**Background**

A distributor of school supplies wants a cardboard programmable robot kit: a seated bear that children from eight years old build themselves, then program from a tablet. Schools need a robot cheap enough to give one to each pair of pupils. The distributor puts the price out to tender every year, so parts must be open to a change of source. The maker is a carton and display shop. It handles one sheet thickness per cutting set-up and has no assembly bench, so kits leave the works flat and loose.

**Goals**

- Two arms that move independently through at least 160 degrees, end to end in under 0.5 s on fresh cells.
- Arm positions that a child can read from the front, across a desk.
- A 10 g paper flag carried at either hand.
- Two lights of different colours, and simple tones.
- Commands by Bluetooth from the distributor's existing tablet app.
- A build time of 90 minutes, with no tool but a small cross-head screwdriver and no wet glue.

**Constraints**

- 10,000 kits a year, at a works cost of 16 euros or less with cells and packing.
- Built size: at most 140 mm high (shelf), 100 mm deep, and 200 mm wide with both arms out (half a desk).
- Mass with cells: at most 150 g.
- Power from three AAA cells, 4.5 V, each up to 10.5 mm across and 44.5 mm long.
- Cells behind a cover that needs a tool, and a switch within reach from outside. Toy safety to EN 62115.
- Cells can be changed, and leads unplugged, without damage to any joint.
- Handling loads: 15 N upward on the head, 5 N upward on an ear, 10 N on a plug being pulled, 10 N from a thumb on the battery cover.
- Dry indoor use.

The designer's answer:

### What the desk and the child ask

The arm load is small. A 10 g flag at 41 mm asks 0.01 × 9.81 × 0.041 = 0.004 N m. Handling is the harder case: a child lifts the robot by its head, pulls plugs and blocks a moving arm. The works ships flat pieces, so the card must join by folds, tabs, hooks, tucks, squeeze and double-sided tape.

| Choice | Taken | Alternative | Why it loses |
|---|---|---|---|
| Shaft direction | forward | sideways | from the front the child sees only the arm's 3 mm edge |
| Servo place | outside the body's sides | inside, under the controller | shafts sit near 23 mm, and arms crossing the front hit the 27.5 mm feet |
| Battery box | upright at the back | flat on the floor | its lid slides out sideways and would run into the body's side |
| Head joint | slide under hooks | tape | the plugs can then be reached only through a 12 mm gap above the battery box |
| Sheet | 1.5 mm E flute | 3 mm flute | each sleeve has three layers across and grows 4.5 mm; the arm ply is twice as thick as the servo horn |
| | | solid 1.5 mm card | about 30 g heavier by estimate, which breaks the mass limit |

The cost aim and the one-thickness limit settle the sheet: every card piece is cut from the same 1.5 mm grade. Where 1.5 mm is too thin, as in the arms, I double it.

### Arms that clear table, feet and each other

Each shoulder has a bought 9 g micro servo on end, its shaft 46.7 mm from the middle and 39.15 mm above the table. At 4.5 V it gives 0.055 N m steadily and 0.165 N m stalled, so the flag uses about a fourteenth of the steady figure. No further gearing or outer bearing is needed.

The arm reaches 41 mm, or 41.6 mm at its rounded corners. That leaves 2 × (46.7 − 41.6) = 10 mm or more between the hands at any pair of angles, and the belly lamp hangs in that gap. Hanging straight down, an arm would hit the table. The range therefore runs from 10 degrees below level outward to 10 degrees above level across the chest.

Each arm is two plies. The back one threads on the horn's hub. The front one has a window for the 1.5 mm blade, so the torque does not depend on tape. A child who blocks the arm puts about 0.165 / 0.0143 = 12 N on the blade, where its round tip begins.

A sleeve of card wraps each servo. It is 32.5 mm high inside, for mounting ears 32.2 mm long. The innermost layer backs only the servo's upper half, so in the worse direction stall torque presses on the card with 0.165 / 0.015 = 11 N, which is to be tested.

### Fitting everything behind the belly

The depth adds up from front to back: belly 1.5, gap 0.5, controller 31, gap 3.4, cradle 1.5, tape 0.1, battery box 15, gap 0.5, back flap 1.5. That makes 55 mm.

The cradle joins box and controller. Its frame is taped to the box, and its two wings hold the controller's ears in slots that open forward. Once the cradle is in the body, the belly closes those slots. The wings end 0.1 mm from the belly, so a thumb on the battery cover pushes against the belly as well as the tape.

The plugs stand in one row, their tops from 7 mm below the body's rim to 1 mm above it. With the head off, a finger reaches them from both sides.

### A head that comes off only when told

Four hooks on the body's sides pass through slots in the head's neck flaps. The head drops on 5 mm behind its place and slides forward under the hooks. Two tabs under the head then stand 0.25 mm from the back flap, which bars the way back.

Shared evenly, a 15 N jerk puts 3.75 N on each hook. At the nose's root, 1.5 × 6 mm, the stress is 3.75 × 3.5 / 9 = 1.5 MPa if the card is taken as solid; the flute's thin liners see more.

The back flap is held by two tabs that spring into windows in the sides. Pressing them swings the flap's tucks inward by 7.5 degrees. That draws each tab in 1.76 mm, against the 1.63 mm by which it stands in the side.

### Materials and processes

| Pieces | Material | Process | What it asks of the shape |
|---|---|---|---|
| Body, head, back flap, feet, sleeves, cradle, lamp bridge | card (kraft E flute) | steel-rule die-cut and creased; the child folds | 1.5 mm inside radius, 0.5 mm relief where creases meet, perforated hidden folds |
| Arms, ears, eyes, muzzle, nose | card | die-cut flat | no folds |
| Controller | FR4, 1.2 mm | etched, drilled, routed and soldered by a board shop | all sockets on top |
| Servos, horns, battery box, cells, lamps, buzzer, plugs | as supplied | bought | common types with several sources |

At 10,000 kits one die set serves the year. Many exposed edges are cut wavy, 0.3 mm deep, to spare fingers.

### Power and leads

Both servos stalled, plus the electronics, draw 2 × 0.36 + 0.03 = 0.75 A. The battery box is rated 1 A, as the resettable fuse must be, which isn't in the model yet. The battery has the only larger two-way socket, so its plug fits no output. The lamps and buzzer share a smaller type and take no harm if swapped. The servo ports have keyed shrouds.

No lead crosses a shoulder. Servo leads enter through notches in the body's sides, and their spare length stands in the head. The green lamp's lead has a spare coil, so the head can be set down beside the body while still plugged in.

### Order of building and repair

1. Fold the body, hook the red lamp's legs through the belly and push on their socket.
2. Fill the battery box, join it to cradle, buzzer and controller, and lower the set into the body.
3. Add the feet, then the sleeves with their servos, and plug in every lead.
4. Drive the servos to a known angle.
5. Fold and dress the head with its lamp, slide it on, and push in the back flap.
6. Fit the arms on their horns and drive the horn screws.

For new cells, pinch off the back flap, undo one screw and slide the lid out sideways. The body's sides stop 1.2 mm short of the lid's path. For the plugs, take off only the back flap, then slide the head back and lift it.

### Check against the brief

The model that follows still has the back flap's sprung tabs; they have to be changed as said below before it can be released.

| Target | Verdict |
|---|---|
| Independent arms, 160 degrees | met, 180 |
| End to end under 0.5 s, fresh cells | met on the servo's rating: 180 / 560 = 0.32 s |
| Readable from the front | met, arms turn in the frontal plane |
| 10 g flag | met on torque, 0.004 of 0.055 N m; the hand has no holder, so the flag is taped on |
| Two lights, tones | lights met, though the green one is weak, see below; tones to be tested |
| Bluetooth with the existing app | not shown: the controller is drawn as a bare board; its radio module has to be chosen and added, the app's protocol asked of the distributor, and the two tested together |
| 90 minutes to build | to be tested with children |
| Cross-head screwdriver only, no wet glue | met: all three screws have cross recesses, and the rest is taped, folded or pressed |
| 140 high, 100 deep, 200 wide | met: 120, 87.4 and 177 mm; ears on top would stand 120 + 17.5 = 137.5 mm high and fit too, but the crown has no slots for them, which costs the child that choice |
| 150 g | 130 g by estimate, to be weighed |
| Three AAA cells, 4.5 V | met: 3 × 1.5 V, in bays 10.8 mm across and 47.6 mm between contacts, for cells of up to 10.5 × 44.5 mm |
| Tool-opened cover, outside switch | met: an M2 screw locks the lid, and a 12 × 18 mm window in the back flap bares the switch |
| EN 62115 | to be tested |
| Cells and plugs reached without damage | missed at the back flap, whose tabs wear, see below; nothing is torn or untaped, and the rest is to be tested |
| Dry indoor use | met; nothing is sealed against damp |
| 15 N head, 5 N ear, 10 N plug, 10 N cover | to be tested |
| 16 euros at 10,000 a year | not costed; the whole kit has to be priced before release, rivets included; one sheet grade, a common servo used twice and a bought battery box serve it |

These weak spots stay open, save the missing brake, which the brief doesn't ask for:

- The green lamp sits 0.5 mm below the crown's top and shows only from about 12 degrees above it. To bring it level, the crown's hole must grow from 4 to 4.6 mm and the lamp bridge, which is taped under the crown, become 0.5 mm shallower.
- The back flap's tabs clear their windows by only about 0.1 mm, and their creases will tire. Two reusable plastic push rivets, pulled by hand, must hold the flap's tucks to the body's sides instead; the room for their ends has to be worked out and the wear of their holes in the card tested, and they add to the cost.
- The ears hold by squeeze alone and will loosen if often moved. Their tabs need a catch behind the head's side.
- The servos have no brake.
- Part-used cells may sag when both arms are blocked. The voltage left at 0.75 A has to be worked out, and the controller must cut off a blocked servo before its own supply fails.

design.py (build123d, millimetres) builds the pieces and their assembly, and ends with product, the parts list, where each made piece names the folder of its shop programs. Its other words: bodies: what moves as one, the first standing still; joins: how the copies of a body hold; joints: a tree, each at 0 in the pose drawn; after: joints that move first; holds_by: the pair that keeps a setting, or hand, or load; lifts_off: kept on by its weight, or free to be pulled out; flexible: thin and springy; cables: drawn only; order: each copy with the way it comes from, and how far; show: about six seconds of the product at work; comes_out: pulls right out; limbs: a latch, tab or flap that bends as part of its piece; yearly: how many are made in a year; spec: the ratings, loads, sizes and flows of such a product; turn: leaves its place by turning; drives: what moves each axis; tools: tool points with their payload. Part 1 of 2:

FILE: design.py
"""Cardboard programmable robot kit: a seated bear of die-cut board with a micro servo at each shoulder."""

import math

from build123d import *

# Left and right are the bear's own: its left side is +x. The belly lies on y = 0.

# Board: kraft E flute, cut and creased on a steel-rule die; it is drawn as solid card, which is heavier
T = 1.5
FOLD_R = T  # inside radius of a crease
BEND = FOLD_R + T  # from a crease's outer corner to where the board lies flat
TAPE = 0.1  # double-sided tape, drawn as a gap wherever a flap lies on its own piece
LAP = T + TAPE  # one layer of board with its tape
RELIEF = 0.5  # cut between two creases that meet
FLAP_START = BEND + 2 * RELIEF  # from a corner to the flap beside it
FLAP = 9  # tuck and glue flaps
FLAP_TIP = 4  # bevel that leads a flap in
SLOT_W = T + 0.3
SLOT_PLAY = 0.5  # a slot is this much longer than its tab
TAB_OUT, TAB_TIP = 6, 1.5
WAVE_PITCH, WAVE_R, WAVE_DEEP = 2.2, 1.1, 0.3  # wavy safety edge
SLIT_FROM, SLIT_TO = 15, 40  # degrees round a crease that a slit takes
PERF_PITCH, PERF_LAND = 14, 6  # the creases inside, below and behind are perforated too

# Body
BODY_W, BODY_H = 75, 51.5
BODY_D, SIDE_D = 55, 50  # the sides stop short of the back, and the battery lid slides out past them
BELLY_HOLE_D, BELLY_HOLE_Z = 4, 33.5
BELLY_SLITS = [(18, 31), (33, 49)]
HOOKS_Y, HOOK_NECK, HOOK_NOSE, HOOK_H = (10.5, 39), 10, 5, 6  # the head slides forward under their noses
LEAD_NOTCH = (9, 7.5)  # a servo's lead is laid in from above
TUCK_L, TUCK_BEVEL = 28, 18  # the back flap's tucks spring open some 15 degrees; they are drawn as the sides hold them
TUCK_PLAY = 0.1  # between a tuck's crease and the side
PAWL_W, PAWL_L, PAWL_ANGLE, PAWL_CUT = 12, 6.5, 15, 1  # a locking tab, creased outward from each tuck
PAWL_Y, PAWL_Z = 32, 26  # its root
PAWL_WINDOW = (11, PAWL_W + 2 * PAWL_CUT)  # in the body's side; a fingertip frees the pawl through it
TUCK_PRESS = 7.5  # degrees by which that fingertip swings the tuck in
FLOOR_WINDOW, FLOOR_WINDOW_Y = (44, 22), 19  # a finger reaches in to press the tape of heels and buzzer
SWITCH_WINDOW, THUMB_R = (12, 18), 11

# Head and face; heights are above the chin
HEAD_W, HEAD_D, HEAD_H = 82, 60, 68.5
HEAD_Y = -LAP
FACE_SLIT_L, FACE_SLIT_PITCH = 10.5, 21.5
NECK_FLAP_W, NECK_TUCK, NECK_PLAY = 15, 11, 0.3
STOP_L, STOP_H = 10, 6  # a tab under each neck flap that the back flap bars
EAR_R, EAR_Y = 17.5, 32.5
EAR_ROOT, EAR_TIP_W, EAR_GRIP = (22, 3), 11, 0.08  # the tab's wide root and narrow tip
CROWN_HOLE_D = 4
EYE_D, EYE_PITCH, EYE_Z = 12, 34, 29
MUZZLE_W, MUZZLE_H, MUZZLE_Z = 41, 23.5, 13.5
NOSE_D, NOSE_Z = 10, 19.5

# Feet
FOOT_W, FOOT_L, FOOT_H, FOOT_GAP = 27.5, 29, 27.5, 11
FOOT_TAB, FOOT_TAB_X = 13, 14.5
FOOT_TOP_INSET, FOOT_TOP_BACK, FOOT_TOP_GAP = 3.5, 2, 1  # the top's seams at the inner side, the toe and the belly
HEEL_FLAP, SOLE_HOLE_D = 14, 14  # a finger presses the heel's tape through the sole

# Micro servo, SG90 class; its z is the output's axis, from the underside of the ears
SERVO_L, SERVO_W, SERVO_EARS, SERVO_EAR_T, SERVO_EAR_R = 22.2, 11.8, 32.2, 2.5, 1.3
SERVO_HOLE_D, SERVO_HOLE_PITCH = 2, 28
SERVO_UP, SERVO_DOWN, SERVO_AXIS = 7, 17, 5.7
SERVO_MID = SERVO_AXIS - SERVO_L / 2
SERVO_SEAMS = (-2, -13)  # cap, middle and bottom plate
COLLAR_D, COLLAR_H, GEAR_COVER_D, GEAR_COVER_X = 11.3, 4.5, 5.6, -6.5
SPLINE_D, SPLINE_H, SPLINE_TEETH, SPLINE_ROOT_D, JOURNAL_L = 4.8, 3.5, 20, 4.3, 3
SERVO_TOP = SERVO_UP + COLLAR_H + SPLINE_H
SERVO_LEAD_Z, SERVO_LEAD_IN, SERVO_WIRE = -13.5, 2, 1.1
SERVO_LEAD_BEND, SPARE_LEAD_R, SPARE_LEAD_Z = 5, 7, 98
SERVO_STALL_AMPS = 0.36
HORN_HUB_D, HORN_HUB_H, HORN_T, HORN_REACH = 7.2, 4.8, 1.5, 16.5
HORN_ROOT_W, HORN_TIP_W, HORN_SOCKET, HORN_WEB = 5.6, 4.4, 2.6, 0.7
HORN_RECESS_D, HORN_HOLE_D, HORN_HOLES, HORN_HOLE_PITCH = 4.4, 0.8, 5, 2
HORN_SCREW_D, HORN_SCREW_L, HORN_SCREW_HEAD, HORN_SCREW_HOLE = 2, 5, (4, 1.6), 5  # ISO 7045
M2_PITCH = 0.4

# Shoulder sleeves, for an SG90 case of 22.2 x 11.8 that is 32.2 over its ears
SLEEVE_W = 2 * LAP + SERVO_W + LAP
SLEEVE_H, SLEEVE_Z = 35.5, 16
SERVO_SUNK = 0.5  # the case's shoulder behind the sleeve's mouth
SLEEVE_L = SERVO_UP + SERVO_DOWN + SERVO_SUNK + LAP
SLEEVE_LAP_Y, SLEEVE_LAP_H, SLEEVE_TAB = (5, 16.5), (31, 18), 12  # the two inner layers
SHOULDER_X = BODY_W / 2 + TAPE + 2 * LAP + SERVO_W / 2
SHOULDER_Z = SLEEVE_Z + SLEEVE_H / 2 - SERVO_MID
SERVO_Y = SERVO_UP + SERVO_SUNK

# Arms: two plies, keyed round the horn, whose blade stays in view; angles count from level and outward, rising
ARM_REACH, ARM_ROOT_D, ARM_HAND_W, ARM_CORNER = 41, 14, 18, 2
ARM_PLAY = 0.25  # round the horn
ARM_LOW, ARM_HIGH = -10, 170
LEFT_ANGLE, RIGHT_ANGLE = 166, 90

# Lamps: 5 mm LEDs, in two-way sockets that are made for their 0.5 mm legs
LAMP_D, LAMP_H, LAMP_RIM_D, LAMP_RIM_H = 5, 8.6, 5.8, 1
LEG, LEG_IN, LEG_CAST, PITCH = 0.5, 6, 4, 2.54  # the lens is cast over the legs' ends
LEG_BEND = 2.5  # from a leg's square bend to the socket's mouth
PIN_GRIP = 0.04  # a contact closes this much under its pin
HOUSING_L, LAMP_SOCKET_L, HOUSING_T, HOUSING_KEY, FUNNEL = 14, 8.5, 2.5, 0.8, 0.4  # crimp housings at 2.54 pitch
RED_NECK, RED_DROOP, RED_LEG_OUT = 1.5, 30, 9  # straight before the belly, then bent down
RED_SOCKET_Y = LAP + HOUSING_T / 2
BRIDGE_W, BRIDGE_SPAN, BRIDGE_DROP = 12, (-14, 7), 7
GREEN_SEAT = LAMP_H - LAMP_D / 2 + math.sqrt(LAMP_D ** 2 - CROWN_HOLE_D ** 2) / 2  # its dome sits in the crown's hole
GREEN_LEG_OUT, GREEN_LEAD_BEND = BRIDGE_DROP + LAP + HOUSING_T / 2 - GREEN_SEAT, 8

# Battery box for three AAA cells (IEC LR03), with a screwed lid as toys have; taped upright to floor and cradle
BOX_L, BOX_W, BOX_H, BOX_R, BOX_WALL = 62, 38, 15, 1.4, 1.6
LID_L, LID_T, SWITCH_X, SWITCH_TRAVEL = 50, 1.8, 25, 3
KNOB = (3.4, 4.8, 3.4)
LID_TONGUE, LID_SCREW_AT = (10, 8), (24, 11)
LID_SCREW_D, LID_SCREW_L, LID_SCREW_HEAD = 2, 6, 3.8  # ISO 7046
CELL_D, CELL_L, CELL_PITCH, CELL_PIP_D, CELL_PIP_H = 10.3, 44.3, 11, 3.7, 1.2
BAY_R = 5.4  # takes the largest IEC cell
CELL_VOLTS = 1.5
CONTACT_T, CONTACT_W = 0.4, 7
SPRING_L, SPRING_WIRE, SPRING_D, SPRING_COILS = 3.3, 0.5, 6, 4
BAY_L = CELL_L + SPRING_L + 2 * CONTACT_T
BAY_X = BOX_WALL + BAY_L / 2 - BOX_L / 2
CELL_Z = BOX_H - LID_T - BAY_R
BOX_LEAD_Z = 4
WIRE, WIRE_BEND = 1.2, 4
BOX_Y, BOX_Z = BODY_D - T - SLOT_PLAY - BOX_H, T + BOX_W / 2

# Buzzer, taped to the battery box in the cradle's window
BUZZER_D, BUZZER_H, BUZZER_X, BUZZER_Z, BUZZER_WIRE = 14, 4, 11, 20, 0.8

# Controller and its cradle
CRADLE_W, CRADLE_H, CRADLE_Y = BOX_L, 45, BOX_Y - TAPE  # as wide as the battery box, which is stuck on flush with it
CRADLE_WINDOW = (38, 30)
CRADLE_TAB, CRADLE_TAB_X = 8, 23.5
WING_Z, WING_LEG, WING_GUSSET = 28, 9, 12  # a wing's lower edge, and the leg that it stands on
PCB_PLAY, PCB_SLOT_PLAY = 0.5, 0.15
PCB_L, PCB_W, PCB_T, PCB_R = CRADLE_W - 2 * (T + PCB_PLAY), 31, 1.2, 1
PCB_SPAN, PCB_EAR = BODY_W - 2 * (T + PCB_PLAY), 22  # its ears reach through the wings to the body's sides
PCB_NOTCH = (9, 4.5)  # for the red lamp's socket
PCB_Y, PCB_Z = T + PCB_PLAY + PCB_W / 2, 35
PORT_Y, SERVO_PORT_X = 10.5, 5.75  # one row of sockets, with room for a finger before and behind it
PORTS = {"red": -24.5, "green": -15.5, "buzzer": 24.5}  # a lamp or the buzzer takes no harm in another of these
SUPPLY_X = 15.5  # the battery's plug is larger, and fits no other socket
PIN, PIN_OUT, PIN_TAIL, PIN_HOLE = 0.64, 6, 3, 1  # headers at 2.54 pitch
SHROUD = (9.6, 4.5, 6)  # round a servo port; it takes the plug one way only
# JST PH and XH, two ways: pitch, pin, its hole, the socket, its room, the key's width, its offset from the pins, the plug's grip
PH = {"pitch": 2, "pin": 0.5, "hole": 0.75, "socket": (5.9, 4.5, 6), "room": (4.8, 3.4, 4.8), "key": 1.6, "offset": -0.55, "grip": 2}
XH = {"pitch": 2.5, "pin": PIN, "hole": 1, "socket": (7.4, 5.75, 7), "room": (5.8, 4.1, 5.2), "key": 2, "offset": -0.5, "grip": 2.8}

LOW = (Align.CENTER, Align.CENTER, Align.MIN)
HIGH = (Align.CENTER, Align.CENTER, Align.MAX)
SIDES = (1, -1)


def across(plane, at):
    """The plane moved to a coordinate along its normal axis, and the way in which that coordinate grows."""
    way = Vector(*map(abs, plane.z_dir))
    return Plane(way * at, plane.x_dir, plane.z_dir), way


def strip(plane, line, span, bevel=(0, 0)):
    """A strip of board, creased square at each corner of line and lying inside the first one; span is its width."""
    points = [Vector(point) for point in line]
    runs = [(b - a).normalized() for a, b in zip(points, points[1:])]
    turns = [round(a.cross(b).Z) for a, b in zip(runs, runs[1:])]
    inward = [run.rotate(Axis.Z, 90 * turns[0]) * T for run in runs]
    lining = [p + shift for p, shift in zip(points, [inward[0], *(a + b for a, b in zip(inward, inward[1:])), inward[-1]])]
    plane, way = across(plane, span[0])
    with BuildPart() as board:
        with BuildSketch(plane) as section:
            Polygon(*(points + lining[::-1])[::turns[0]], align=None)
            for point, inner, turn in zip(points[1:], lining[1:], turns):
                radii = (BEND, FOLD_R) if turn == turns[0] else (FOLD_R, BEND)
                for corner, radius in zip((point, inner), radii):
                    fillet(section.vertices().sort_by_distance(corner)[0], radius)
        extrude(amount=span[1] - span[0], dir=way)
        for end, size in zip((0, -1), bevel):
            if size:
                tip = plane.from_local_coords((points[end] + lining[end]) / 2)
                tips = (tip, tip + way * (span[1] - span[0]))
                chamfer([board.edges().sort_by(lambda edge: (edge.center() - at).length)[0] for at in tips], size)
    return board.part


def block(x, y, z):
    """What lies between two x, two y and two z: a flat field of board, or a cut-out."""
    with BuildPart() as field:
        with Locations(tuple(sum(span) / 2 for span in (x, y, z))):
            Box(*(abs(b - a) for a, b in (x, y, z)))
    return field.part


def about(middle, size):
    return middle - size / 2, middle + size / 2


def symmetric(side):
    """An outline from the corners of its +x half."""
    with BuildSketch() as outline:
        Polygon(*side, *[(-x, y) for x, y in side[::-1]], align=None)
    return outline.sketch


def tab(width, length=TAB_OUT):
    """A tab that stands on the origin and points to +y, with a tapered tip."""
    taper = min(TAB_TIP, length / 4)
    return symmetric([(width / 2, 0), (width / 2, length - 2 * taper), (width / 2 - taper, length)])


def hook():
    """A hook that stands on the origin, with its nose toward +x one board above it; the nose is bevelled to lead in."""
    neck, nose, top = HOOK_NECK / 2, HOOK_NECK / 2 + HOOK_NOSE, LAP + HOOK_H
    with BuildSketch() as outline:
        Polygon((-neck, 0), (neck, 0), (neck, LAP), (nose, LAP), (nose, top), (-neck, top), align=None)
        chamfer([v for v in outline.vertices() if v.Y > LAP + T or v.X > neck + T], TAB_TIP)
    return outline.sketch


def waves(start, end):
    """The scallops of a wavy edge from start to end, with the board on its left."""
    start, end = Vector(start), Vector(end)
    run, count = (end - start).normalized(), int((end - start).length / WAVE_PITCH)
    middle = (start + end) / 2 + run.rotate(Axis.Z, -90) * (WAVE_R - WAVE_DEEP)
    with BuildSketch() as scallops:
        with Locations(*[middle + run * WAVE_PITCH * (k - (count - 1) / 2) for k in range(count)]):
            Circle(WAVE_R)
    return scallops.sketch


def slits(width, spans):
    """Slits in the two upright creases of a front panel of that width."""
    centre = Vector(width / 2 - BEND, BEND)
    rays = [Vector(0, -2 * BEND).rotate(Axis.Z, angle) for angle in (SLIT_FROM, SLIT_TO)]
    with BuildPart() as cuts:
        for low, high in spans:
            with BuildSketch(Plane.XY.offset(low)):
                Polygon(centre, *(centre + ray for ray in rays), align=None)
                mirror(about=Plane.YZ)
            extrude(amount=high - low)
    return cuts.part


def perforations(part, where=lambda middle: True):
    """Slits along the ridge of the creases of part that where picks by their middles; the board folds on them."""
    rays = [Vector(1.5 * BEND, 0).rotate(Axis.Z, s * (SLIT_TO - SLIT_FROM) / 2) for s in SIDES]
    with BuildPart() as cuts:
        for crease in part.faces().filter_by(GeomType.CYLINDER):
            axis, ridge = crease.axis_of_rotation, crease.center()
            middle = axis.position + axis.direction * (ridge - axis.position).dot(axis.direction)
            if not (math.isclose((ridge - middle).length, BEND) and where(ridge)):
                continue
            length = max(edge.length for edge in crease.edges().filter_by(GeomType.LINE))
            plane, count = Plane(middle, ridge - middle, axis.direction), round(length / PERF_PITCH)
            for k in range(count):
                with BuildSketch(plane.offset(length * ((k + 0.5) / count - 0.5))):
                    Polygon((0, 0), *rays[::-1], align=None)
                extrude(amount=(length / count - PERF_LAND) / 2, both=True)
    return cuts.part


def make_head():
    """Face, crown and back in one run; the sides fold from the face and carry the flaps. Origin: middle of the chin."""
    w, d, h = HEAD_W / 2, HEAD_D, HEAD_H
    neck, slot = w - NECK_FLAP_W, BODY_W / 2 - T - NECK_PLAY
    rear, stop = d - LAP - BEND, BODY_D - T - SLOT_PLAY / 2 - HEAD_Y
    with BuildPart() as head:
        add(strip(Plane.YZ, [(0, 0), (0, h), (d, h), (d, 0)], (BEND - w, w - BEND)))
        add(strip(Plane.YZ, [(0, h - BEND - TAPE), (0, h), (d, h), (d, 0)], (-w, w)))
        add(strip(Plane.XY, [(-w, BEND + RELIEF), (-w, 0), (w, 0), (w, BEND + RELIEF)], (0, h - BEND - TAPE - RELIEF)))
        for s in SIDES:
            # dust flap under the crown
            add(strip(Plane.XZ, [(s * (w - FLAP), h - LAP), (s * w, h - LAP), (s * w, BEND)], (FLAP_START, d - BEND), (FLAP_TIP, 0)))
            side, flat = (s * w, s * (w - T)), (BEND, h - LAP - BEND)
            add(block(side, (BEND, FLAP_START), flat))
            # rear flap, taped inside the back
            add(block(side, (rear, d), (0, flat[1])), mode=Mode.SUBTRACT)
            line = [(s * w, d - FLAP), (s * w, d - LAP), (s * (w - FLAP), d - LAP)]
            add(strip(Plane.XY, line, (flat[0], flat[1] - RELIEF), (0, FLAP_TIP)))
            add(block((0, s * (slot + RELIEF)), (rear, d - LAP), (0, NECK_TUCK + RELIEF)), mode=Mode.SUBTRACT)
            # neck flap, which lies on the body; its two tucks are taped to face and back, so that it can't fold open
            add(strip(Plane.XZ, [(s * w, FLAP), (s * w, 0), (s * slot, 0)], (FLAP_START, rear - RELIEF)))
            line = [(LAP, NECK_TUCK), (LAP, 0), (d - LAP, 0), (d - LAP, NECK_TUCK)]
            add(strip(Plane.YZ, line, sorted((s * neck, s * slot)), (TAB_TIP, TAB_TIP)))
            line = [(s * slot, T), (s * (neck - BEND), T), (s * (neck - BEND), -STOP_H)]
            add(strip(Plane.XZ, line, (stop - STOP_L, stop), (0, TAB_TIP)))
            # slots for the hooks; they end on the crease's line and perforate it
            for y in HOOKS_Y:
                end = y + (HOOK_NECK + SLOT_PLAY) / 2 - HEAD_Y
                with BuildSketch(Plane.XZ.offset(-end)):
                    corners = [(slot, 0), (w, 0), (w - BEND, BEND), (slot, BEND)]
                    Polygon(*[(s * x, z) for x, z in corners][::s], align=None)
                extrude(amount=min(HOOK_NECK + HOOK_NOSE + SLOT_PLAY, end - FLAP_START), mode=Mode.SUBTRACT)
        add(perforations(head.part, lambda at: at.Y > rear and BEND < at.Z < h - BEND - LAP and abs(at.X) > slot), mode=Mode.SUBTRACT)
        with Locations(*[(s * (w - T / 2), EAR_Y, h / 2) for s in SIDES]):
            Box(T, T - EAR_GRIP, EAR_ROOT[0] - EAR_GRIP, mode=Mode.SUBTRACT)
        with BuildSketch(Plane.XY.offset(h)):  # the green lamp's hole
            with Locations((0, EAR_Y)):
                Circle(CROWN_HOLE_D / 2)
        extrude(amount=-T, mode=Mode.SUBTRACT)
        add(slits(HEAD_W, [about(h / 2 + k * FACE_SLIT_PITCH, FACE_SLIT_L) for k in (-1, 0, 1)]), mode=Mode.SUBTRACT)
        with BuildSketch(Plane.XZ):
            add(waves((BEND - w, 0), (w - BEND, 0)))
        extrude(amount=-T, mode=Mode.SUBTRACT)
    return head.part


def make_body():
    """Sides and floor fold from the belly; the head closes the top, and the back flap the back."""
    w, d, h = BODY_W / 2, BODY_D, BODY_H
    inner = w - LAP
    floor, tuck = inner - BEND, d - TUCK_L + TUCK_BEVEL - FLAP / 2
    catch = PAWL_Y + PAWL_L + BEND * math.sin(math.radians(PAWL_ANGLE))
    with BuildPart() as body:
        add(strip(Plane.XY, [(-w, SIDE_D), (-w, 0), (w, 0), (w, SIDE_D)], (0, h)))
        add(block(about(0, 2 * (floor + RELIEF)), (0, T), (0, BEND)), mode=Mode.SUBTRACT)
        add(strip(Plane.YZ, [(0, FLAP), (0, 0), (d, 0)], (-floor, floor)))
        # flaps of the floor, taped inside the sides
        add(strip(Plane.XZ, [(-inner, FLAP), (-inner, 0), (inner, 0), (inner, FLAP)], (FLAP_START, tuck - RELIEF), (FLAP_TIP, FLAP_TIP)))
        add(block((-inner, inner), (tuck, d), (0, T)))
        add(perforations(body.part, lambda at: at.Y > BEND), mode=Mode.SUBTRACT)
        for s in SIDES:
            side = Plane.YZ.offset(s * (w - T / 2))
            with BuildSketch(side):
                with Locations(*[(y, h) for y in HOOKS_Y]):
                    add(hook())
            extrude(amount=T / 2, both=True)
            with BuildSketch(side):
                with Locations((SERVO_Y - SERVO_LEAD_Z, h)):
                    notch = Rectangle(*LEAD_NOTCH, align=(Align.CENTER, Align.MAX))
                fillet(notch.vertices().group_by(Axis.Y)[0], T)
                with Locations((SLEEVE_L - T / 2, SLEEVE_Z + SLEEVE_H / 2)):
                    Rectangle(SLOT_W, SLEEVE_TAB + SLOT_PLAY)
                with Locations((catch, PAWL_Z)):
                    RectangleRounded(*PAWL_WINDOW, PAWL_CUT / 2, align=(Align.MAX, Align.CENTER))
            extrude(amount=T / 2, both=True, mode=Mode.SUBTRACT)
        with BuildSketch(Plane.XZ):
            with Locations((0, BELLY_HOLE_Z)):
                Circle(BELLY_HOLE_D / 2)
            with Locations(*[(s * (FOOT_GAP / 2 + FOOT_TAB_X), FOOT_H - T / 2) for s in SIDES]):
                Rectangle(FOOT_TAB + SLOT_PLAY, SLOT_W)
        extrude(amount=-T, mode=Mode.SUBTRACT)
        with BuildSketch():  # the floor's window, and slots that locate the cradle
            with Locations((0, FLOOR_WINDOW_Y)):
                RectangleRounded(*FLOOR_WINDOW, FLAP_TIP)
            with Locations(*[(s * CRADLE_TAB_X, CRADLE_Y - T / 2) for s in SIDES]):
                Rectangle(CRADLE_TAB + SLOT_PLAY, SLOT_W)
        extrude(amount=T, mode=Mode.SUBTRACT)
        add(slits(BODY_W, BELLY_SLITS), mode=Mode.SUBTRACT)
    return body.part


def pawl():
    """A tab that is creased out of a wall toward +x, and points to +y. Origin: its root, on the wall's outer face."""
    with BuildPart() as lance:
        with BuildSketch(Plane.XZ):
            Rectangle(T, PAWL_W, align=(Align.MAX, Align.CENTER))
        revolve(axis=Axis((FOLD_R, 0, 0), (0, 0, -1)), revolution_arc=PAWL_ANGLE)
        extrude(lance.faces().sort_by(Axis.Y)[-1], PAWL_L)
    return lance.part


def make_back_flap():
    """Pushed in between the body's sides until its pawls spring into their windows; a pinch on both frees it"""
    w, top, root = BODY_W / 2 - T - TUCK_PLAY, BODY_H - RELIEF, PAWL_Y - BODY_D
    with BuildPart() as flap:
        add(strip(Plane.XY, [(-w, -TUCK_L), (-w, 0), (w, 0), (w, -TUCK_L)], (T, top), (TUCK_BEVEL, TUCK_BEVEL)))
        add(perforations(flap.part), mode=Mode.SUBTRACT)
        add(block((-w, w), (root, root + PAWL_L + 2 * PAWL_CUT), about(PAWL_Z, PAWL_W + 2 * PAWL_CUT)), mode=Mode.SUBTRACT)
        with Locations(*[Location((s * w, root, PAWL_Z), (0, 90 - 90 * s, 0)) for s in SIDES]):
            add(pawl())
        with BuildSketch(Plane.XZ):
            with Locations((SWITCH_X, BOX_Z)):
                RectangleRounded(*SWITCH_WINDOW, BEND)
            with Locations((0, top)):
                Circle(THUMB_R)
        extrude(amount=T, mode=Mode.SUBTRACT)
    return flap.part


def make_left_foot():
    """A box whose top and sole fold from the outer side. Origin: the inner heel corner, on the table."""
    w, toe, h = FOOT_W, -FOOT_L, FOOT_H
    rim, top_front = h - LAP, toe + FOOT_TOP_BACK
    corner = h - BEND - TAPE - RELIEF
    with BuildPart() as foot:
        add(strip(Plane.XY, [(0, 0), (0, toe), (w, toe), (w, -BEND)], (BEND, rim - BEND)))
        add(strip(Plane.XY, [(0, toe + BEND + RELIEF), (0, toe), (w - BEND, toe)], (0, rim)))
        add(strip(Plane.XY, [(BEND, toe), (w, toe), (w, toe + BEND + RELIEF)], (0, corner)))
        add(block((0, T), (toe + BEND, 0), (0, BEND)))
        add(block((w - T, w), (toe + BEND, -BEND), (BEND, h - BEND)))
        add(strip(Plane.XZ, [(FOOT_TOP_INSET, h), (w, h), (w, h - BEND - TAPE)], (top_front, -FOOT_TOP_GAP)))
        # dust flap under the top, sole with its tuck, and heel flap that is taped to the belly
        add(strip(Plane.XZ, [(0, FLAP), (0, rim), (FLAP, rim)], (toe + FLAP_START, 0), (0, FLAP_TIP)))
        add(strip(Plane.XZ, [(w, FLAP), (w, 0), (LAP, 0), (LAP, FLAP)], (toe + FLAP_START, -FLAP_START), (0, FLAP_TIP)))
        add(strip(Plane.XY, [(w, -FLAP), (w, 0), (w - HEEL_FLAP, 0)], (BEND + RELIEF, corner), (0, FLAP_TIP)))
        add(perforations(foot.part, lambda at: at.Z < BEND or at.Y > -BEND), mode=Mode.SUBTRACT)
        with BuildSketch(Plane.XY.offset(h)):
            with Locations((FOOT_TAB_X, -FOOT_TOP_GAP)):
                add(tab(FOOT_TAB, TAB_OUT + FOOT_TOP_GAP))
        extrude(amount=-T)
        with BuildSketch(Plane.XY.offset(h)):
            add(waves((FOOT_TOP_INSET, top_front), (w - BEND, top_front)))
            add(waves((FOOT_TOP_INSET, -FOOT_TOP_GAP), (FOOT_TOP_INSET, top_front)))
        extrude(amount=-T, mode=Mode.SUBTRACT)
        with BuildSketch(Plane.XZ.offset(-toe)):
            add(waves((BEND, 0), (w - BEND, 0)))
            add(waves((w - BEND, rim), (BEND, rim)))
        extrude(amount=-T, mode=Mode.SUBTRACT)
        with Locations(((w + LAP) / 2, toe / 2, T)):
            Hole(SOLE_HOLE_D / 2, T)
    return foot.part


def make_right_foot():
    with BuildPart() as foot:
        add(make_left_foot())
        mirror(about=Plane.YZ, mode=Mode.REPLACE)
    return foot.part


def make_left_sleeve():
    """Wrapped round the servo and open at the front. Origin: the lower front corner at the body's side."""
    w, back, h = SLEEVE_W, SLEEVE_L, SLEEVE_H
    lap_front, lap_back = SLEEVE_LAP_Y
    rising, hanging = SLEEVE_LAP_H
    with BuildPart() as sleeve:
        add(strip(Plane.XZ, [(0, 0), (w, 0), (w, h), (LAP, h)], (0, back)))
        # two inner layers, taped to each other and to the body
        notch = (lap_front - RELIEF, lap_back + RELIEF)
        add(block((0, BEND), notch, (0, T)), mode=Mode.SUBTRACT)
        add(block((0, LAP + BEND), notch, (h - T, h)), mode=Mode.SUBTRACT)
        add(strip(Plane.XZ, [(0, rising), (0, 0), (w, 0), (w, h), (LAP, h), (LAP, h - hanging)], SLEEVE_LAP_Y, (TAB_TIP, FLAP_TIP)))
        # rear wall that the servo stops on, with a tab into the body
        add(block((w - T, w), (back - BEND, back), (BEND, h - BEND)), mode=Mode.SUBTRACT)
        add(strip(Plane.XY, [(w, back - FLAP), (w, back), (0, back)], (BEND + RELIEF, h - BEND - RELIEF)))
        add(perforations(sleeve.part, lambda at: at.X < w / 2 or at.Y > back - BEND), mode=Mode.SUBTRACT)
        with BuildSketch(Plane.XZ.offset(-back)):
            with Locations(Location((0, h / 2), 90)):
                add(tab(SLEEVE_TAB))
        extrude(amount=T)
        with BuildSketch():
            add(waves((LAP, 0), (w - BEND, 0)))
        extrude(amount=h, mode=Mode.SUBTRACT)
        with BuildSketch(Plane.YZ.offset(w)):
            add(waves((0, h - BEND), (0, BEND)))
        extrude(amount=-T, mode=Mode.SUBTRACT)
    return sleeve.part


def make_right_sleeve():
    with BuildPart() as sleeve:
        add(make_left_sleeve())
        mirror(about=Plane.YZ, mode=Mode.REPLACE)
    return sleeve.part


def make_ear():
    """Its tab is pushed into a side of the head, whose slot squeezes the root; the narrow tip leads it in."""
    count = int(math.pi * EAR_R / WAVE_PITCH) - 1
    with BuildPart() as ear:
        with BuildSketch():
            Circle(EAR_R)
            split(bisect_by=Plane.YZ)
            with PolarLocations(EAR_R + WAVE_R - WAVE_DEEP, count, 90 / count - 90, 180):
                Circle(WAVE_R, mode=Mode.SUBTRACT)
            add(tab(*EAR_ROOT), rotation=90)
            add(tab(EAR_TIP_W, EAR_ROOT[1] + TAB_OUT), rotation=90)
        extrude(amount=T)
    return ear.part


def disc(diameter):
    with BuildPart() as piece:
        with BuildSketch():
            Circle(diameter / 2)
        extrude(amount=T)
    return piece.part


def make_eye():
    return disc(EYE_D)


def make_nose():
    return disc(NOSE_D)


def make_muzzle():
    with BuildPart() as muzzle:
        with BuildSketch():
            rim = Ellipse(MUZZLE_W / 2, MUZZLE_H / 2).edge()
            count = 4 * round(rim.length / WAVE_PITCH / 4)
            steps = [(k + 0.5) / count for k in range(count)]
            with Locations(*[rim @ at + (rim % at).rotate(Axis.Z, -90) * (WAVE_R - WAVE_DEEP) for at in steps]):
                Circle(WAVE_R, mode=Mode.SUBTRACT)
        extrude(amount=T)
    return muzzle.part


def horn_outline(play=0):
    tip = HORN_REACH - HORN_TIP_W / 2
    root, end = HORN_ROOT_W / 2 + play, HORN_TIP_W / 2 + play
    with BuildSketch() as outline:
        Circle(HORN_HUB_D / 2 + play)
        Polygon((0, -root), (tip, -end), (tip, end), (0, root), align=None)
        with Locations((tip, 0)):
            Circle(end)
    return outline.sketch


def arm_outline():
    root, hand = ARM_ROOT_D / 2, ARM_HAND_W / 2
    with BuildSketch() as outline:
        Polygon((0, -root), (ARM_REACH, -hand), (ARM_REACH, hand), (0, root), align=None)
        fillet(outline.vertices().group_by(Axis.X)[-1], ARM_CORNER)
        Circle(root)
    return outline.sketch


def make_arm_back():
    """The ply behind the horn's blade, threaded on its hub"""
    with BuildPart() as ply:
        extrude(arm_outline(), amount=T)
        Hole(HORN_HUB_D / 2 + ARM_PLAY)
    return ply.part


def make_arm_front():
    """The ply whose window takes the blade, and with it the torque"""
    with BuildPart() as ply:
        extrude(arm_outline(), amount=T)
        extrude(horn_outline(ARM_PLAY), amount=T, mode=Mode.SUBTRACT)
    return ply.part


def make_cradle():
    """A frame that is taped to the battery box and stands in the floor's slots, and two wings for the controller

    The controller's ears slide into the wings' slots from the front; once the cradle is in the body, the belly shuts them in.
    """
    w, front, back, top = CRADLE_W / 2, T + TAPE, CRADLE_Y, T + BOX_W
    leg = back - WING_LEG
    with BuildPart() as cradle:
        add(strip(Plane.XY, [(-w, front), (-w, back), (w, back), (w, front)], (T, CRADLE_H)))
        add(block((-w, w), (back - BEND, back), (top, CRADLE_H)), mode=Mode.SUBTRACT)  # room for a finger behind the plugs
        add(perforations(cradle.part), mode=Mode.SUBTRACT)
        with BuildSketch(Plane.YZ):
            Polygon((front, T), (leg, T), (leg, WING_Z - WING_GUSSET), (leg - WING_GUSSET, WING_Z), (front, WING_Z), align=None)
            with Locations((front, PCB_Z + PCB_T / 2)):
                Rectangle(PCB_Y - PCB_W / 2 + PCB_EAR + SLOT_PLAY / 2 - front, PCB_T + 2 * PCB_SLOT_PLAY, align=(Align.MIN, Align.CENTER))
                RegularPolygon(TAB_TIP + PCB_T / 2, 4)  # lead-in
        extrude(amount=w, both=True, mode=Mode.SUBTRACT)
        with BuildSketch(Plane.XZ.offset(-back)):
            with Locations(*[Location((s * CRADLE_TAB_X, T), 180) for s in SIDES]):
                add(tab(CRADLE_TAB, T))
        extrude(amount=T)
        with BuildSketch(Plane.XZ.offset(-back)):
            window = Rectangle(*CRADLE_WINDOW, align=(Align.CENTER, Align.MIN))
            fillet(window.vertices().group_by(Axis.Y)[-1], BEND)
        extrude(amount=T, mode=Mode.SUBTRACT)
    return cradle.part


def make_lamp_bridge():
    """Taped under the crown, where the green lamp's dome finds the hole for it; the lamp's socket is taped below"""
    (front, back), drop = BRIDGE_SPAN, -BRIDGE_DROP
    with BuildPart() as bridge:
        line = [(front - FLAP, 0), (front, 0), (front, drop), (back, drop), (back, 0), (back + FLAP, 0)]
        add(strip(Plane.YZ, line, about(0, BRIDGE_W)))
        add(perforations(bridge.part), mode=Mode.SUBTRACT)
        Hole(LAMP_RIM_D / 2 + TAPE)
    return bridge.part


def make_controller():
    """The bare board, with an ear at each end for the cradle"""
    rows = [*((s * SERVO_PORT_X, PITCH, 3, PIN_HOLE) for s in SIDES), (SUPPLY_X, XH["pitch"], 2, XH["hole"]),
            *((x, PH["pitch"], 2, PH["hole"]) for x in PORTS.values())]
    with BuildPart() as board:
        with BuildSketch() as outline:
            Rectangle(PCB_L, PCB_W)
            with Locations((0, -PCB_W / 2)):
                Rectangle(PCB_SPAN, PCB_EAR, align=(Align.CENTER, Align.MIN))
                Rectangle(*PCB_NOTCH, align=(Align.CENTER, Align.MIN), mode=Mode.SUBTRACT)
            fillet(outline.vertices(), PCB_R)
            for x, pitch, ways, hole in rows:
                with Locations((x, PORT_Y)):
                    with GridLocations(pitch, 0, ways, 1):
                        Circle(hole / 2, mode=Mode.SUBTRACT)
        extrude(amount=PCB_T)
    return board.part


# Bought parts


def make_servo_case():
    with BuildPart() as case:
        with Locations((SERVO_MID, 0, -SERVO_DOWN)):
            Box(SERVO_L, SERVO_W, SERVO_DOWN + SERVO_UP, align=LOW)
        chamfer(case.edges().group_by(Axis.Z)[0], 1)
        for z in SERVO_SEAMS:
            with BuildSketch(Plane.XY.offset(z)):
                with Locations((SERVO_MID, 0)):
                    Rectangle(SERVO_L, SERVO_W)
                    Rectangle(SERVO_L - 0.5, SERVO_W - 0.5, mode=Mode.SUBTRACT)
            extrude(amount=0.25, mode=Mode.SUBTRACT)
        with BuildSketch():  # mounting ears with slotted holes
            with Locations((SERVO_MID, 0)):
                RectangleRounded(SERVO_EARS, SERVO_W, SERVO_EAR_R)
                with GridLocations(SERVO_HOLE_PITCH, 0, 2, 1):
                    Circle(SERVO_HOLE_D / 2, mode=Mode.SUBTRACT)
                with GridLocations(SERVO_EARS, 0, 2, 1):
                    Rectangle(SERVO_EARS - SERVO_HOLE_PITCH, SERVO_HOLE_D / 2, mode=Mode.SUBTRACT)
        extrude(amount=SERVO_EAR_T)
        with BuildSketch(Plane.XY.offset(SERVO_UP)):  # covers of the output gear and the gear beside it
            Circle(COLLAR_D / 2)
            with Locations((GEAR_COVER_X, 0)):
                Circle(GEAR_COVER_D / 2)
        extrude(amount=COLLAR_H)
        chamfer(case.edges().group_by(Axis.Z)[-1], 0.5)
        with Locations((0, 0, SERVO_UP + COLLAR_H)):
            Hole(SPLINE_D / 2 + 0.05, JOURNAL_L)
        with Locations((SERVO_AXIS, 0, SERVO_LEAD_Z)):  # where the lead leaves
            Box(2 * SERVO_LEAD_IN, 4.5 * SERVO_WIRE, 1.5 * SERVO_WIRE, mode=Mode.SUBTRACT)
    return case.part


def spline():
    """The servo's standard 4.8 mm output spline."""
    with BuildSketch() as teeth:
        corners = [Vector((SPLINE_D, SPLINE_ROOT_D)[k % 2] / 2, 0).rotate(Axis.Z, 180 * k / SPLINE_TEETH) for k in range(2 * SPLINE_TEETH)]
        Polygon(*corners, align=None)
    return teeth.sketch


def make_servo_output():
    """Origin: the end of the spline."""
    with BuildPart() as output:
        extrude(spline(), amount=-HORN_SOCKET)
        with Locations((0, 0, -HORN_SOCKET)):
            Cylinder(SPLINE_D / 2, SPLINE_H + JOURNAL_L - HORN_SOCKET, align=HIGH)
        Hole(HORN_SCREW_D / 2, HORN_SCREW_HOLE)
    return output.part


def make_horn():
    """Origin: the floor of its splined socket."""
    top = HORN_HUB_H - HORN_SOCKET
    with BuildPart() as horn:
        with Locations((0, 0, top)):
            Cylinder(HORN_HUB_D / 2, HORN_HUB_H, align=HIGH)
        with BuildSketch(Plane.XY.offset(top)):
            add(horn_outline())
            with Locations(*[(HORN_REACH - HORN_HOLE_PITCH * (k + 1), 0) for k in range(HORN_HOLES)]):
                Circle(HORN_HOLE_D / 2, mode=Mode.SUBTRACT)
        extrude(amount=-HORN_T)
        extrude(spline(), amount=-HORN_SOCKET, mode=Mode.SUBTRACT)
        with Locations((0, 0, top)):
            CounterBoreHole(HORN_SCREW_D / 2 + 0.1, HORN_RECESS_D / 2, top - HORN_WEB)
    return horn.part


def cross_recess():
    with BuildPart() as recess:
        with BuildSketch():
            Rectangle(2.2, 0.5)
            Rectangle(0.5, 2.2)
        extrude(amount=-0.8)
    return recess.part


def make_horn_screw():
    with BuildPart() as screw:
        Cylinder(HORN_SCREW_D / 2, HORN_SCREW_L, align=HIGH)
        Cylinder(HORN_SCREW_HEAD[0] / 2, HORN_SCREW_HEAD[1], align=LOW)
        fillet(screw.edges().group_by(Axis.Z)[-1], 0.8)
        with Locations((0, 0, HORN_SCREW_HEAD[1])):
            add(cross_recess(), mode=Mode.SUBTRACT)
    return screw.part


def lead_frame():
    """The ends of an LED's legs, which widen to post and anvil inside the lens."""
    with BuildPart() as frame:
        with GridLocations(PITCH, 0, 2, 1):
            Box(LEG, LEG, LEG_CAST, align=LOW)
            with Locations((0, 0, LEG_CAST)):
                Box(3 * LEG, LEG, 3 * LEG, align=HIGH)
    return frame.part


def make_lamp():
    """The lens of a 5 mm LED, standing on its rim."""
    with BuildPart() as lens:
        Cylinder(LAMP_D / 2, LAMP_H - LAMP_D / 2, align=LOW)
        with Locations((0, 0, LAMP_H - LAMP_D / 2)):
            Sphere(LAMP_D / 2)
        Cylinder(LAMP_RIM_D / 2, LAMP_RIM_H, align=LOW)
        add(lead_frame(), mode=Mode.SUBTRACT)
    return lens.part


def make_red_legs():
    """Bent down before the belly hole, and up behind it, so that no pull draws them out. Origin: the middle of the hole's mouth."""
    with BuildPart() as legs:
        with BuildSketch(*[Plane.YZ.offset(s * PITCH / 2) for s in SIDES]):
            with Locations((-RED_NECK, 0)):
                Circle(LEG / 2)
                Rectangle(RED_NECK + RED_SOCKET_Y, LEG, align=(Align.MIN, Align.CENTER))
                Rectangle(RED_LEG_OUT, LEG, RED_DROOP, align=(Align.MAX, Align.CENTER))
            with Locations((RED_SOCKET_Y, 0)):
                Circle(LEG / 2)
                Rectangle(LEG, LEG_BEND + LEG_IN, align=(Align.CENTER, Align.MIN))
        extrude(amount=LEG / 2, both=True)
        add(RED_LENS * lead_frame())
    return legs.part


def make_green_legs():
    """Bent forward under the bridge"""
    with BuildPart() as legs:
        with BuildSketch(*[Plane.YZ.offset(s * PITCH / 2) for s in SIDES]):
            with Locations((0, -GREEN_LEG_OUT)):
                Circle(LEG / 2)
                Rectangle(LEG, GREEN_LEG_OUT, align=(Align.CENTER, Align.MIN))
                Rectangle(LEG_BEND + LEG_IN, LEG, align=(Align.MAX, Align.CENTER))
        extrude(amount=LEG / 2, both=True)
        add(lead_frame())
    return legs.part


def housing_outline(ways, play=0):
    """A crimp housing at 2.54 pitch, seen from its mouth; two bevels are its key."""
    with BuildSketch() as outline:
        Rectangle(ways * PITCH + 2 * play, HOUSING_T + 2 * play)
        chamfer(outline.vertices().group_by(Axis.Y)[-1], HOUSING_KEY)
    return outline.sketch


def housing(ways, pin, length):
    """Mouth down on z = 0, with a funnel at each contact."""
    with BuildPart() as plug:
        extrude(housing_outline(ways), amount=length)
        with GridLocations(PITCH, 0, ways, 1):
            Box(pin - PIN_GRIP, pin - PIN_GRIP, PIN_OUT + 0.5, align=LOW, mode=Mode.SUBTRACT)
        chamfer([edge for wire in plug.faces().sort_by(Axis.Z)[0].inner_wires() for edge in wire.edges()], FUNNEL)
    return plug.part


def make_lamp_socket():
    return housing(2, LEG, LAMP_SOCKET_L)


def make_servo_plug():
    return housing(3, PIN, HOUSING_L)


def make_servo_header():
    with BuildPart() as header:
        Box(*SHROUD, align=LOW)
        with BuildSketch(Plane.XY.offset(PITCH)):
            add(housing_outline(3, 0.1))
        extrude(amount=SHROUD[2], mode=Mode.SUBTRACT)
        chamfer(header.faces().sort_by(Axis.Z)[-1].inner_wires()[0].edges(), FUNNEL)
        with Locations((0, 0, -PIN_TAIL)):
            with GridLocations(PITCH, 0, 3, 1):
                Box(PIN, PIN, PIN_TAIL + PITCH + PIN_OUT, align=LOW)
    return header.part


def keyed_room(jst):
    """The room in a JST socket, with the slot for the plug's key."""
    with BuildSketch() as room:
        with Locations((0, jst["offset"])):
            Rectangle(*jst["room"][:2])
            Rectangle(jst["key"], jst["socket"][1] / 2, align=(Align.CENTER, Align.MIN))
    return room.sketch


def jst_socket(jst):
    height, depth = jst["socket"][2], jst["room"][2]
    with BuildPart() as socket:
        with Locations((0, jst["offset"])):
            Box(*jst["socket"], align=LOW)
        with BuildSketch(Plane.XY.offset(height)):
            add(keyed_room(jst))
        extrude(amount=-depth, mode=Mode.SUBTRACT)
        with Locations((0, 0, -PIN_TAIL)):
            with GridLocations(jst["pitch"], 0, 2, 1):
                Box(jst["pin"], jst["pin"], PIN_TAIL + height - 1, align=LOW)
    return socket.part


def jst_plug(jst):
    """Origin: that of the socket in which it sits."""
    height, depth = jst["socket"][2], jst["room"][2]
    with BuildPart() as plug:
        with BuildSketch(Plane.XY.offset(height)):
            add(keyed_room(jst))
            with GridLocations(jst["pitch"], 0, 2, 1):
                Rectangle(jst["pin"] - PIN_GRIP, jst["pin"] - PIN_GRIP, mode=Mode.SUBTRACT)
        extrude(amount=-depth)
        with Locations((0, jst["offset"], height)):
            Box(*jst["socket"][:2], jst["grip"], align=LOW)
    return plug.part


def make_socket():
    return jst_socket(PH)


def make_plug():
    return jst_plug(PH)


def make_supply_socket():
    return jst_socket(XH)


def make_supply_plug():
    return jst_plug(XH)


def make_buzzer():
    with BuildPart() as buzzer:
        Cylinder(BUZZER_D / 2, BUZZER_H, align=LOW)
        chamfer(buzzer.edges().group_by(Axis.Z)[-1], 0.5)
        with Locations((0, 0, BUZZER_H)):
            Hole(1, BUZZER_H / 2)  # sound hole
    return buzzer.part


def dovetail(play):
    """The battery lid's slide, from the -x end to the switch, and the tongue beside the switch that takes the screw."""
    half = BOX_W / 2 - 1 - play
    with BuildPart() as slide:
        with BuildSketch(Plane.YZ.offset(-BOX_L / 2)):
            Polygon((-half, BOX_H - LID_T), (half, BOX_H - LID_T), (half - 1, BOX_H), (1 - half, BOX_H), align=None)
        extrude(amount=LID_L - play)
        with Locations((LID_L - BOX_L / 2 - play, LID_SCREW_AT[1], BOX_H)):
            Box(LID_TONGUE[0], LID_TONGUE[1] - 2 * play, LID_T, align=(Align.MIN, Align.CENTER, Align.MAX))
    return slide.part


def make_battery_case():
    with BuildPart() as case:
        Box(BOX_L, BOX_W, BOX_H, align=LOW)
        fillet(case.edges().filter_by(Axis.Z) + case.edges().group_by(Axis.Z)[0], BOX_R)
        with Locations(*[(BAY_X, k * CELL_PITCH, CELL_Z) for k in (-1, 0, 1)]):
            Cylinder(BAY_R, BAY_L, rotation=(0, 90, 0), mode=Mode.SUBTRACT)
        with Locations((BAY_X, 0, CELL_Z)):
            Box(BAY_L, 2 * (CELL_PITCH + BAY_R), BOX_H, align=LOW, mode=Mode.SUBTRACT)
        add(dovetail(0), mode=Mode.SUBTRACT)
        with Locations((SWITCH_X, 0, BOX_H)):
            Box(KNOB[0] + 0.2, KNOB[1] + SWITCH_TRAVEL, KNOB[2], mode=Mode.SUBTRACT)
        with Locations((*LID_SCREW_AT, BOX_H - LID_T)):
            Hole(LID_SCREW_D / 2, LID_SCREW_L)
    return case.part


def contact(cells):
    """A plate at the end of the bay, across one cell or two."""
    with BuildPart() as plate:
        with GridLocations(0, CELL_PITCH, 1, cells):
            Box(CONTACT_T, CONTACT_W, CONTACT_W)
        Box(CONTACT_T, CONTACT_W + (cells - 1) * CELL_PITCH, CONTACT_W / 2, align=LOW)
    return plate.part


def make_end_contact():
    return contact(1)


def make_bridge_contact():
    return contact(2)


def make_cell_spring():
    """At a cell's minus; 7 long when free, and drawn a little into the cell."""
    with BuildPart() as spring:
        with BuildLine() as coil:
            rise = SPRING_L - SPRING_WIRE + 0.2
            Helix(rise / SPRING_COILS, rise, (SPRING_D - SPRING_WIRE) / 2, (0, 0, SPRING_WIRE / 2))
        with BuildSketch(Plane(coil.line @ 0, z_dir=coil.line % 0)):
            Circle(SPRING_WIRE / 2)
        sweep(is_frenet=True)
    return spring.part


def make_battery_lid():
    with BuildPart() as lid:
        add(dovetail(0.1))
        with Locations((10 - BOX_L / 2, 0, BOX_H)):
            with GridLocations(2, 0, 5, 1):
                Box(0.8, 15, 1, mode=Mode.SUBTRACT)  # grip for the thumb
        with Locations((*LID_SCREW_AT, BOX_H)):
            CounterSinkHole(LID_SCREW_D / 2 + 0.1, LID_SCREW_HEAD / 2, counter_sink_angle=90)
    return lid.part


def make_lid_screw():
    """Origin: the top of its countersunk head."""
    with BuildPart() as screw:
        Cylinder(LID_SCREW_D / 2, LID_SCREW_L, align=HIGH)
        Cone(LID_SCREW_D / 2, LID_SCREW_HEAD / 2, (LID_SCREW_HEAD - LID_SCREW_D) / 2, align=HIGH)
        add(cross_recess(), mode=Mode.SUBTRACT)
    return screw.part


def make_switch_knob():
    with BuildPart() as knob:
        with Locations((SWITCH_X, -SWITCH_TRAVEL / 2, BOX_H)):
            Box(*KNOB)
    return knob.part


def make_cell():
    with BuildPart() as cell:
        Cylinder(CELL_D / 2, CELL_L - CELL_PIP_H, align=LOW)
        chamfer(cell.edges().filter_by(GeomType.CIRCLE), 0.4)
        Cylinder(CELL_PIP_D / 2, CELL_L, align=LOW)
    return cell.part

# Places
FORWARD = Rot(90, 0, 0)  # turns a piece's z toward the front
HEAD = Pos(0, HEAD_Y, BODY_H)
SERVOS = [Pos(s * SHOULDER_X, SERVO_Y, SHOULDER_Z) * FORWARD * Rot(0, 0, 90) for s in SIDES]
HORNS = [Pos(s * SHOULDER_X, SERVO_Y - SERVO_TOP, SHOULDER_Z) * FORWARD * Rot(0, 0, angle) for s, angle in zip(SIDES, (LEFT_ANGLE, 180 - RIGHT_ANGLE))]
BLADE_Z = HORN_HUB_H - HORN_SOCKET - HORN_T
BOX = Pos(0, BOX_Y, BOX_Z) * Rot(-90, 0, 0)
BAY = BOX * Pos(BAY_X, 0, CELL_Z)
SPRINGS = [BAY * Pos(end * (BAY_L / 2 - CONTACT_T), k * CELL_PITCH) * Rot(0, -90 * end, 0) for k, end in ((-1, -1), (0, 1), (1, -1))]
PCB_TOP = PCB_Z + PCB_T
HEADERS = [Pos(s * SERVO_PORT_X, PCB_Y + PORT_Y, PCB_TOP) for s in SIDES]
SOCKETS = [Pos(x, PCB_Y + PORT_Y, PCB_TOP) for x in PORTS.values()]
SUPPLY = Pos(SUPPLY_X, PCB_Y + PORT_Y, PCB_TOP)
BELLY_HOLE = Pos(0, 0, BELLY_HOLE_Z)
RED_LENS = Pos(0, -RED_NECK, 0) * Rot(90 + RED_DROOP, 0, 0) * Pos(0, 0, RED_LEG_OUT)
RED_SOCKET = BELLY_HOLE * Pos(0, RED_SOCKET_Y, LEG_BEND)
BRIDGE = HEAD * Pos(0, EAR_Y, HEAD_H - T)
GREEN_LAMP = BRIDGE * Pos(0, 0, -GREEN_SEAT)
GREEN_SOCKET = GREEN_LAMP * Pos(0, -LEG_BEND, -GREEN_LEG_OUT) * FORWARD * Rot(0, 0, 180)
BUZZER_Y = BOX_Y - TAPE

if __name__ == "__main__":
    ear, eye, arm_back, arm_front = make_ear(), make_eye(), make_arm_back(), make_arm_front()
    case, output, horn, screw = make_servo_case(), make_servo_output(), make_horn(), make_horn_screw()
    lamp, lamp_socket = make_lamp(), make_lamp_socket()
    cell, spring, end_contact, bridge_contact = make_cell(), make_cell_spring(), make_end_contact(), make_bridge_contact()
    header, servo_plug, socket, plug = make_servo_header(), make_servo_plug(), make_socket(), make_plug()
    assembly = Compound(children=[
        Location() * make_body(),  # Body-1
        Pos(0, BODY_D, 0) * make_back_flap(),  # Back flap-1
        HEAD * make_head(),  # Head-1
        *[HEAD * Pos(s * HEAD_W / 2, EAR_Y + s * T / 2, HEAD_H / 2) * Rot(0, 0, 90 - 90 * s) * FORWARD * ear for s in SIDES],  # Ear
        *[HEAD * Pos(s * EYE_PITCH / 2, 0, EYE_Z) * FORWARD * eye for s in SIDES],  # Eye
        HEAD * Pos(0, 0, MUZZLE_Z) * FORWARD * make_muzzle(),  # Muzzle-1
        HEAD * Pos(0, -T, NOSE_Z) * FORWARD * make_nose(),  # Nose-1
        Pos(FOOT_GAP / 2, 0, 0) * make_left_foot(),  # Left foot-1
        Pos(-FOOT_GAP / 2, 0, 0) * make_right_foot(),  # Right foot-1
        Pos(BODY_W / 2 + TAPE, 0, SLEEVE_Z) * make_left_sleeve(),  # Left sleeve-1
        Pos(-BODY_W / 2 - TAPE, 0, SLEEVE_Z) * make_right_sleeve(),  # Right sleeve-1
        *[place * case for place in SERVOS],  # Servo case
        *[place * output for place in HORNS],  # Servo output
        *[place * horn for place in HORNS],  # Horn
        *[place * Pos(0, 0, HORN_WEB) * screw for place in HORNS],  # Horn screw
        *[place * Pos(0, 0, BLADE_Z - T) * arm_back for place in HORNS],  # Arm back
        *[place * Pos(0, 0, BLADE_Z) * arm_front for place in HORNS],  # Arm front
        BOX * make_battery_case(),  # Battery case-1
        *[BAY * Pos(s * (BAY_L - CONTACT_T) / 2, s * CELL_PITCH) * end_contact for s in SIDES],  # End contact
        *[BAY * Pos(s * (BAY_L - CONTACT_T) / 2, -s * CELL_PITCH / 2) * bridge_contact for s in SIDES],  # Bridge contact
        *[place * spring for place in SPRINGS],  # Cell spring
        BOX * make_battery_lid(),  # Battery lid-1
        BOX * Pos(*LID_SCREW_AT, BOX_H) * make_lid_screw(),  # Lid screw-1
        BOX * make_switch_knob(),  # Switch knob-1
        *[place * Pos(0, 0, SPRING_L) * cell for place in SPRINGS],  # Cell
        Location() * make_cradle(),  # Cradle-1
        Pos(0, PCB_Y, PCB_Z) * make_controller(),  # Controller-1
        *[place * header for place in HEADERS],  # Servo header
        *[place * Pos(0, 0, PITCH) * servo_plug for place in HEADERS],  # Servo plug
        *[place * socket for place in SOCKETS],  # Socket
        *[place * plug for place in SOCKETS],  # Plug
        SUPPLY * make_supply_socket(),  # Supply socket-1
        SUPPLY * make_supply_plug(),  # Supply plug-1
        Pos(BUZZER_X, BUZZER_Y, BUZZER_Z) * FORWARD * make_buzzer(),  # Buzzer-1
        BELLY_HOLE * RED_LENS * lamp,  # Red lamp-1
        BELLY_HOLE * make_red_legs(),  # Red lamp legs-1
        RED_SOCKET * lamp_socket,  # Lamp socket-1
        BRIDGE * make_lamp_bridge(),  # Lamp bridge-1
        GREEN_LAMP * lamp,  # Green lamp-1
        GREEN_LAMP * make_green_legs(),  # Green lamp legs-1
        GREEN_SOCKET * lamp_socket,  # Lamp socket-2
    ])

CARD = ["Body", "Back flap", "Head", "Ear", "Eye", "Muzzle", "Nose", "Left foot", "Right foot", "Left sleeve", "Right sleeve",
        "Arm back", "Arm front", "Cradle", "Lamp bridge"]
SERVO = "hobby servo micro 9 g (SG90 class), plastic gears, 4.8 V, 0.18 N m, 0.36 A stalled"
BATTERY_BOX = "covered battery box for 3 x AAA, with screwed lid, slide switch and leads, 4.5 V 1 A"
RED_LED, GREEN_LED = "LED 5 mm red, 2 V 20 mA", "LED 5 mm green, diffused, 2.1 V 20 mA"
LEFT_ARM, RIGHT_ARM = ([f"{piece}-{n}" for piece in ("Servo output", "Horn", "Horn screw", "Arm back", "Arm front")] for n in (1, 2))
UP, DOWN, FRONT, BACK, LEFT, RIGHT = [0, 0, 1], [0, 0, -1], [0, -1, 0], [0, 1, 0], [1, 0, 0], [-1, 0, 0]


def copies(piece, count):
    return [f"{piece}-{n + 1}" for n in range(count)]


def put(names, way=None, travel=None):
    return {"put": names, "from": way, "travel": travel} if way else {"put": names}


def arms(left, right):
    return {"left shoulder": left - LEFT_ANGLE, "right shoulder": right - RIGHT_ANGLE}


def spot(place, *point):
    return list((place * Pos(*point)).position)


def wire(d, colour, *way, in_head=0):
    """in_head: how many of its first points move with the head."""
    return {"d": d, "finish": f"{colour} plastic", "through": [["head" if n < in_head else "body", list(point), heading] for n, (point, heading) in enumerate(way)]}


def servo_leads():
    """Up out of the case's end, through the notch in the body's side and over the wing; the spare length is tucked into the head."""
    y, case_end, plug_top = SERVO_Y - SERVO_LEAD_Z, SHOULDER_Z + SERVO_AXIS - SERVO_LEAD_IN, PCB_TOP + PITCH + HOUSING_L
    r, x, plug_y = SERVO_LEAD_BEND, SERVO_PORT_X + SPARE_LEAD_R, PCB_Y + PORT_Y
    for s, inward in zip(SIDES, (RIGHT, LEFT)):
        for k, colour in ((-1, "brown"), (0, "red"), (1, "orange")):
            aside = k * SERVO_WIRE
            level = case_end + r + aside
            way = [(SHOULDER_X + aside, case_end, UP), (SHOULDER_X - r, level, inward), (x + SPARE_LEAD_R + r, level, inward),
                   (x + SPARE_LEAD_R - aside, case_end + 2 * r, UP), (x + SPARE_LEAD_R - aside, SPARE_LEAD_Z, UP),
                   (x, SPARE_LEAD_Z + SPARE_LEAD_R - aside, inward), (SERVO_PORT_X + aside, SPARE_LEAD_Z, DOWN)]
            yield wire(SERVO_WIRE, colour, *[((s * out, y, z), heading) for out, z, heading in way],
                       ((s * SERVO_PORT_X, (y + plug_y) / 2 + aside, (SPARE_LEAD_Z + plug_top) / 2), DOWN),
                       ((s * SERVO_PORT_X - k * PITCH, plug_y, plug_top), DOWN))


def plug_end(x, k, jst=PH):
    return (x + k * jst["pitch"] / 2, PCB_Y + PORT_Y, PCB_TOP + jst["socket"][2] + jst["grip"]), DOWN


def arch(start, end):
    """Straight up from start, and in a half circle forward and down to the plug at end."""
    (x, y, z), _ = end
    r = (start[1] - y) / 2
    return (start, UP), ((x, start[1], z), UP), ((x, y + r, z + r), FRONT), end


def battery_leads():
    """Out of the box's top, and in an arch into the plug."""
    for k, colour in ((-1, "red"), (1, "black")):
        (x, _, _), _ = end = plug_end(SUPPLY_X, k, XH)
        yield wire(WIRE, colour, *arch((x, BOX_Y + BOX_LEAD_Z, BOX_Z + BOX_W / 2), end))


def lamp_leads():
    """The red lamp's wires arch back over the controller; the green one's hang through the neck, with a spare coil so that the head can be set down."""
    for k, colour in ((-1, "black"), (1, "red")):
        x, y, z = spot(RED_SOCKET, k * PITCH / 2, 0, LAMP_SOCKET_L)
        (_, plug_y, _), _ = end = plug_end(PORTS["red"], k)
        r = WIRE_BEND
        yield wire(WIRE, colour, ((x, y, z), UP), ((x, y + r, z + r), BACK), ((PORTS["green"], plug_y - r + k * PITCH / 2, z + r), RIGHT), end)
    for k, colour in ((-1, "black"), (1, "green")):
        x, y, z = spot(GREEN_SOCKET, -k * PITCH / 2, 0, LAMP_SOCKET_L)
        (plug_x, plug_y, _), _ = end = plug_end(PORTS["green"], k)
        r = GREEN_LEAD_BEND
        quarters = [(r, 0, DOWN), (0, -r, FRONT), (-r, 0, UP), (0, r, BACK), (r, 0, DOWN)]
        coil = [((x + (plug_x - x) * n / 4, y + 2 * r + back, z - 3 * r + up), heading) for n, (back, up, heading) in enumerate(quarters)]
        head = [((x, y, z), FRONT), ((x, y - r, z - r), DOWN), ((x, y, z - 2 * r), BACK), ((x, y + 2 * r, z - 2 * r), BACK), *coil]
        yield wire(WIRE, colour, *head, ((plug_x, plug_y, BODY_H), DOWN), end, in_head=len(head))


def buzzer_leads():
    """Up out of its rim, through the gap behind the controller, and in an arch into the plug."""
    for k, colour in ((-1, "red"), (1, "black")):
        start = (BUZZER_X + k * PH["pitch"] / 2, BUZZER_Y - BUZZER_H + BUZZER_WIRE, BUZZER_Z + BUZZER_D / 2)
        yield wire(BUZZER_WIRE, colour, *arch(start, plug_end(PORTS["buzzer"], k)))


BATTERY_CASE = ["Battery case-1", *copies("End contact", 2), *copies("Bridge contact", 2), *copies("Cell spring", 3)]
HEAD_PARTS = ["Head-1", *copies("Ear", 2), *copies("Eye", 2), "Muzzle-1", "Nose-1", "Lamp bridge-1", "Green lamp-1", "Green lamp legs-1", "Lamp socket-2"]
BOARD_SOCKETS = [*copies("Servo header", 2), *copies("Socket", 3), "Supply socket-1"]
TUCKS_IN = {"left tuck": TUCK_PRESS, "right tuck": TUCK_PRESS}
FLAP_OUT = TUCK_L + TAB_OUT
LEG_PASS = (RED_SOCKET_Y - T / 2) * math.cos(math.radians(45))
LID_SCREW_OUT = 360 * (LID_SCREW_L / M2_PITCH + 1)

product = {
    "name": "Cardboard programmable robot kit",
    "yearly": 10000,
    "pieces": {
        **{name: {"folder": name.lower().replace(" ", "_"), "material": "card", "finish": "#ad8846 card"} for name in CARD},
        "Controller": {"folder": "controller", "material": "FR4", "finish": "green"},
        "Servo case": {"bought": SERVO, "material": "PC", "finish": "#1446c8 plastic", "grams": 8.2},
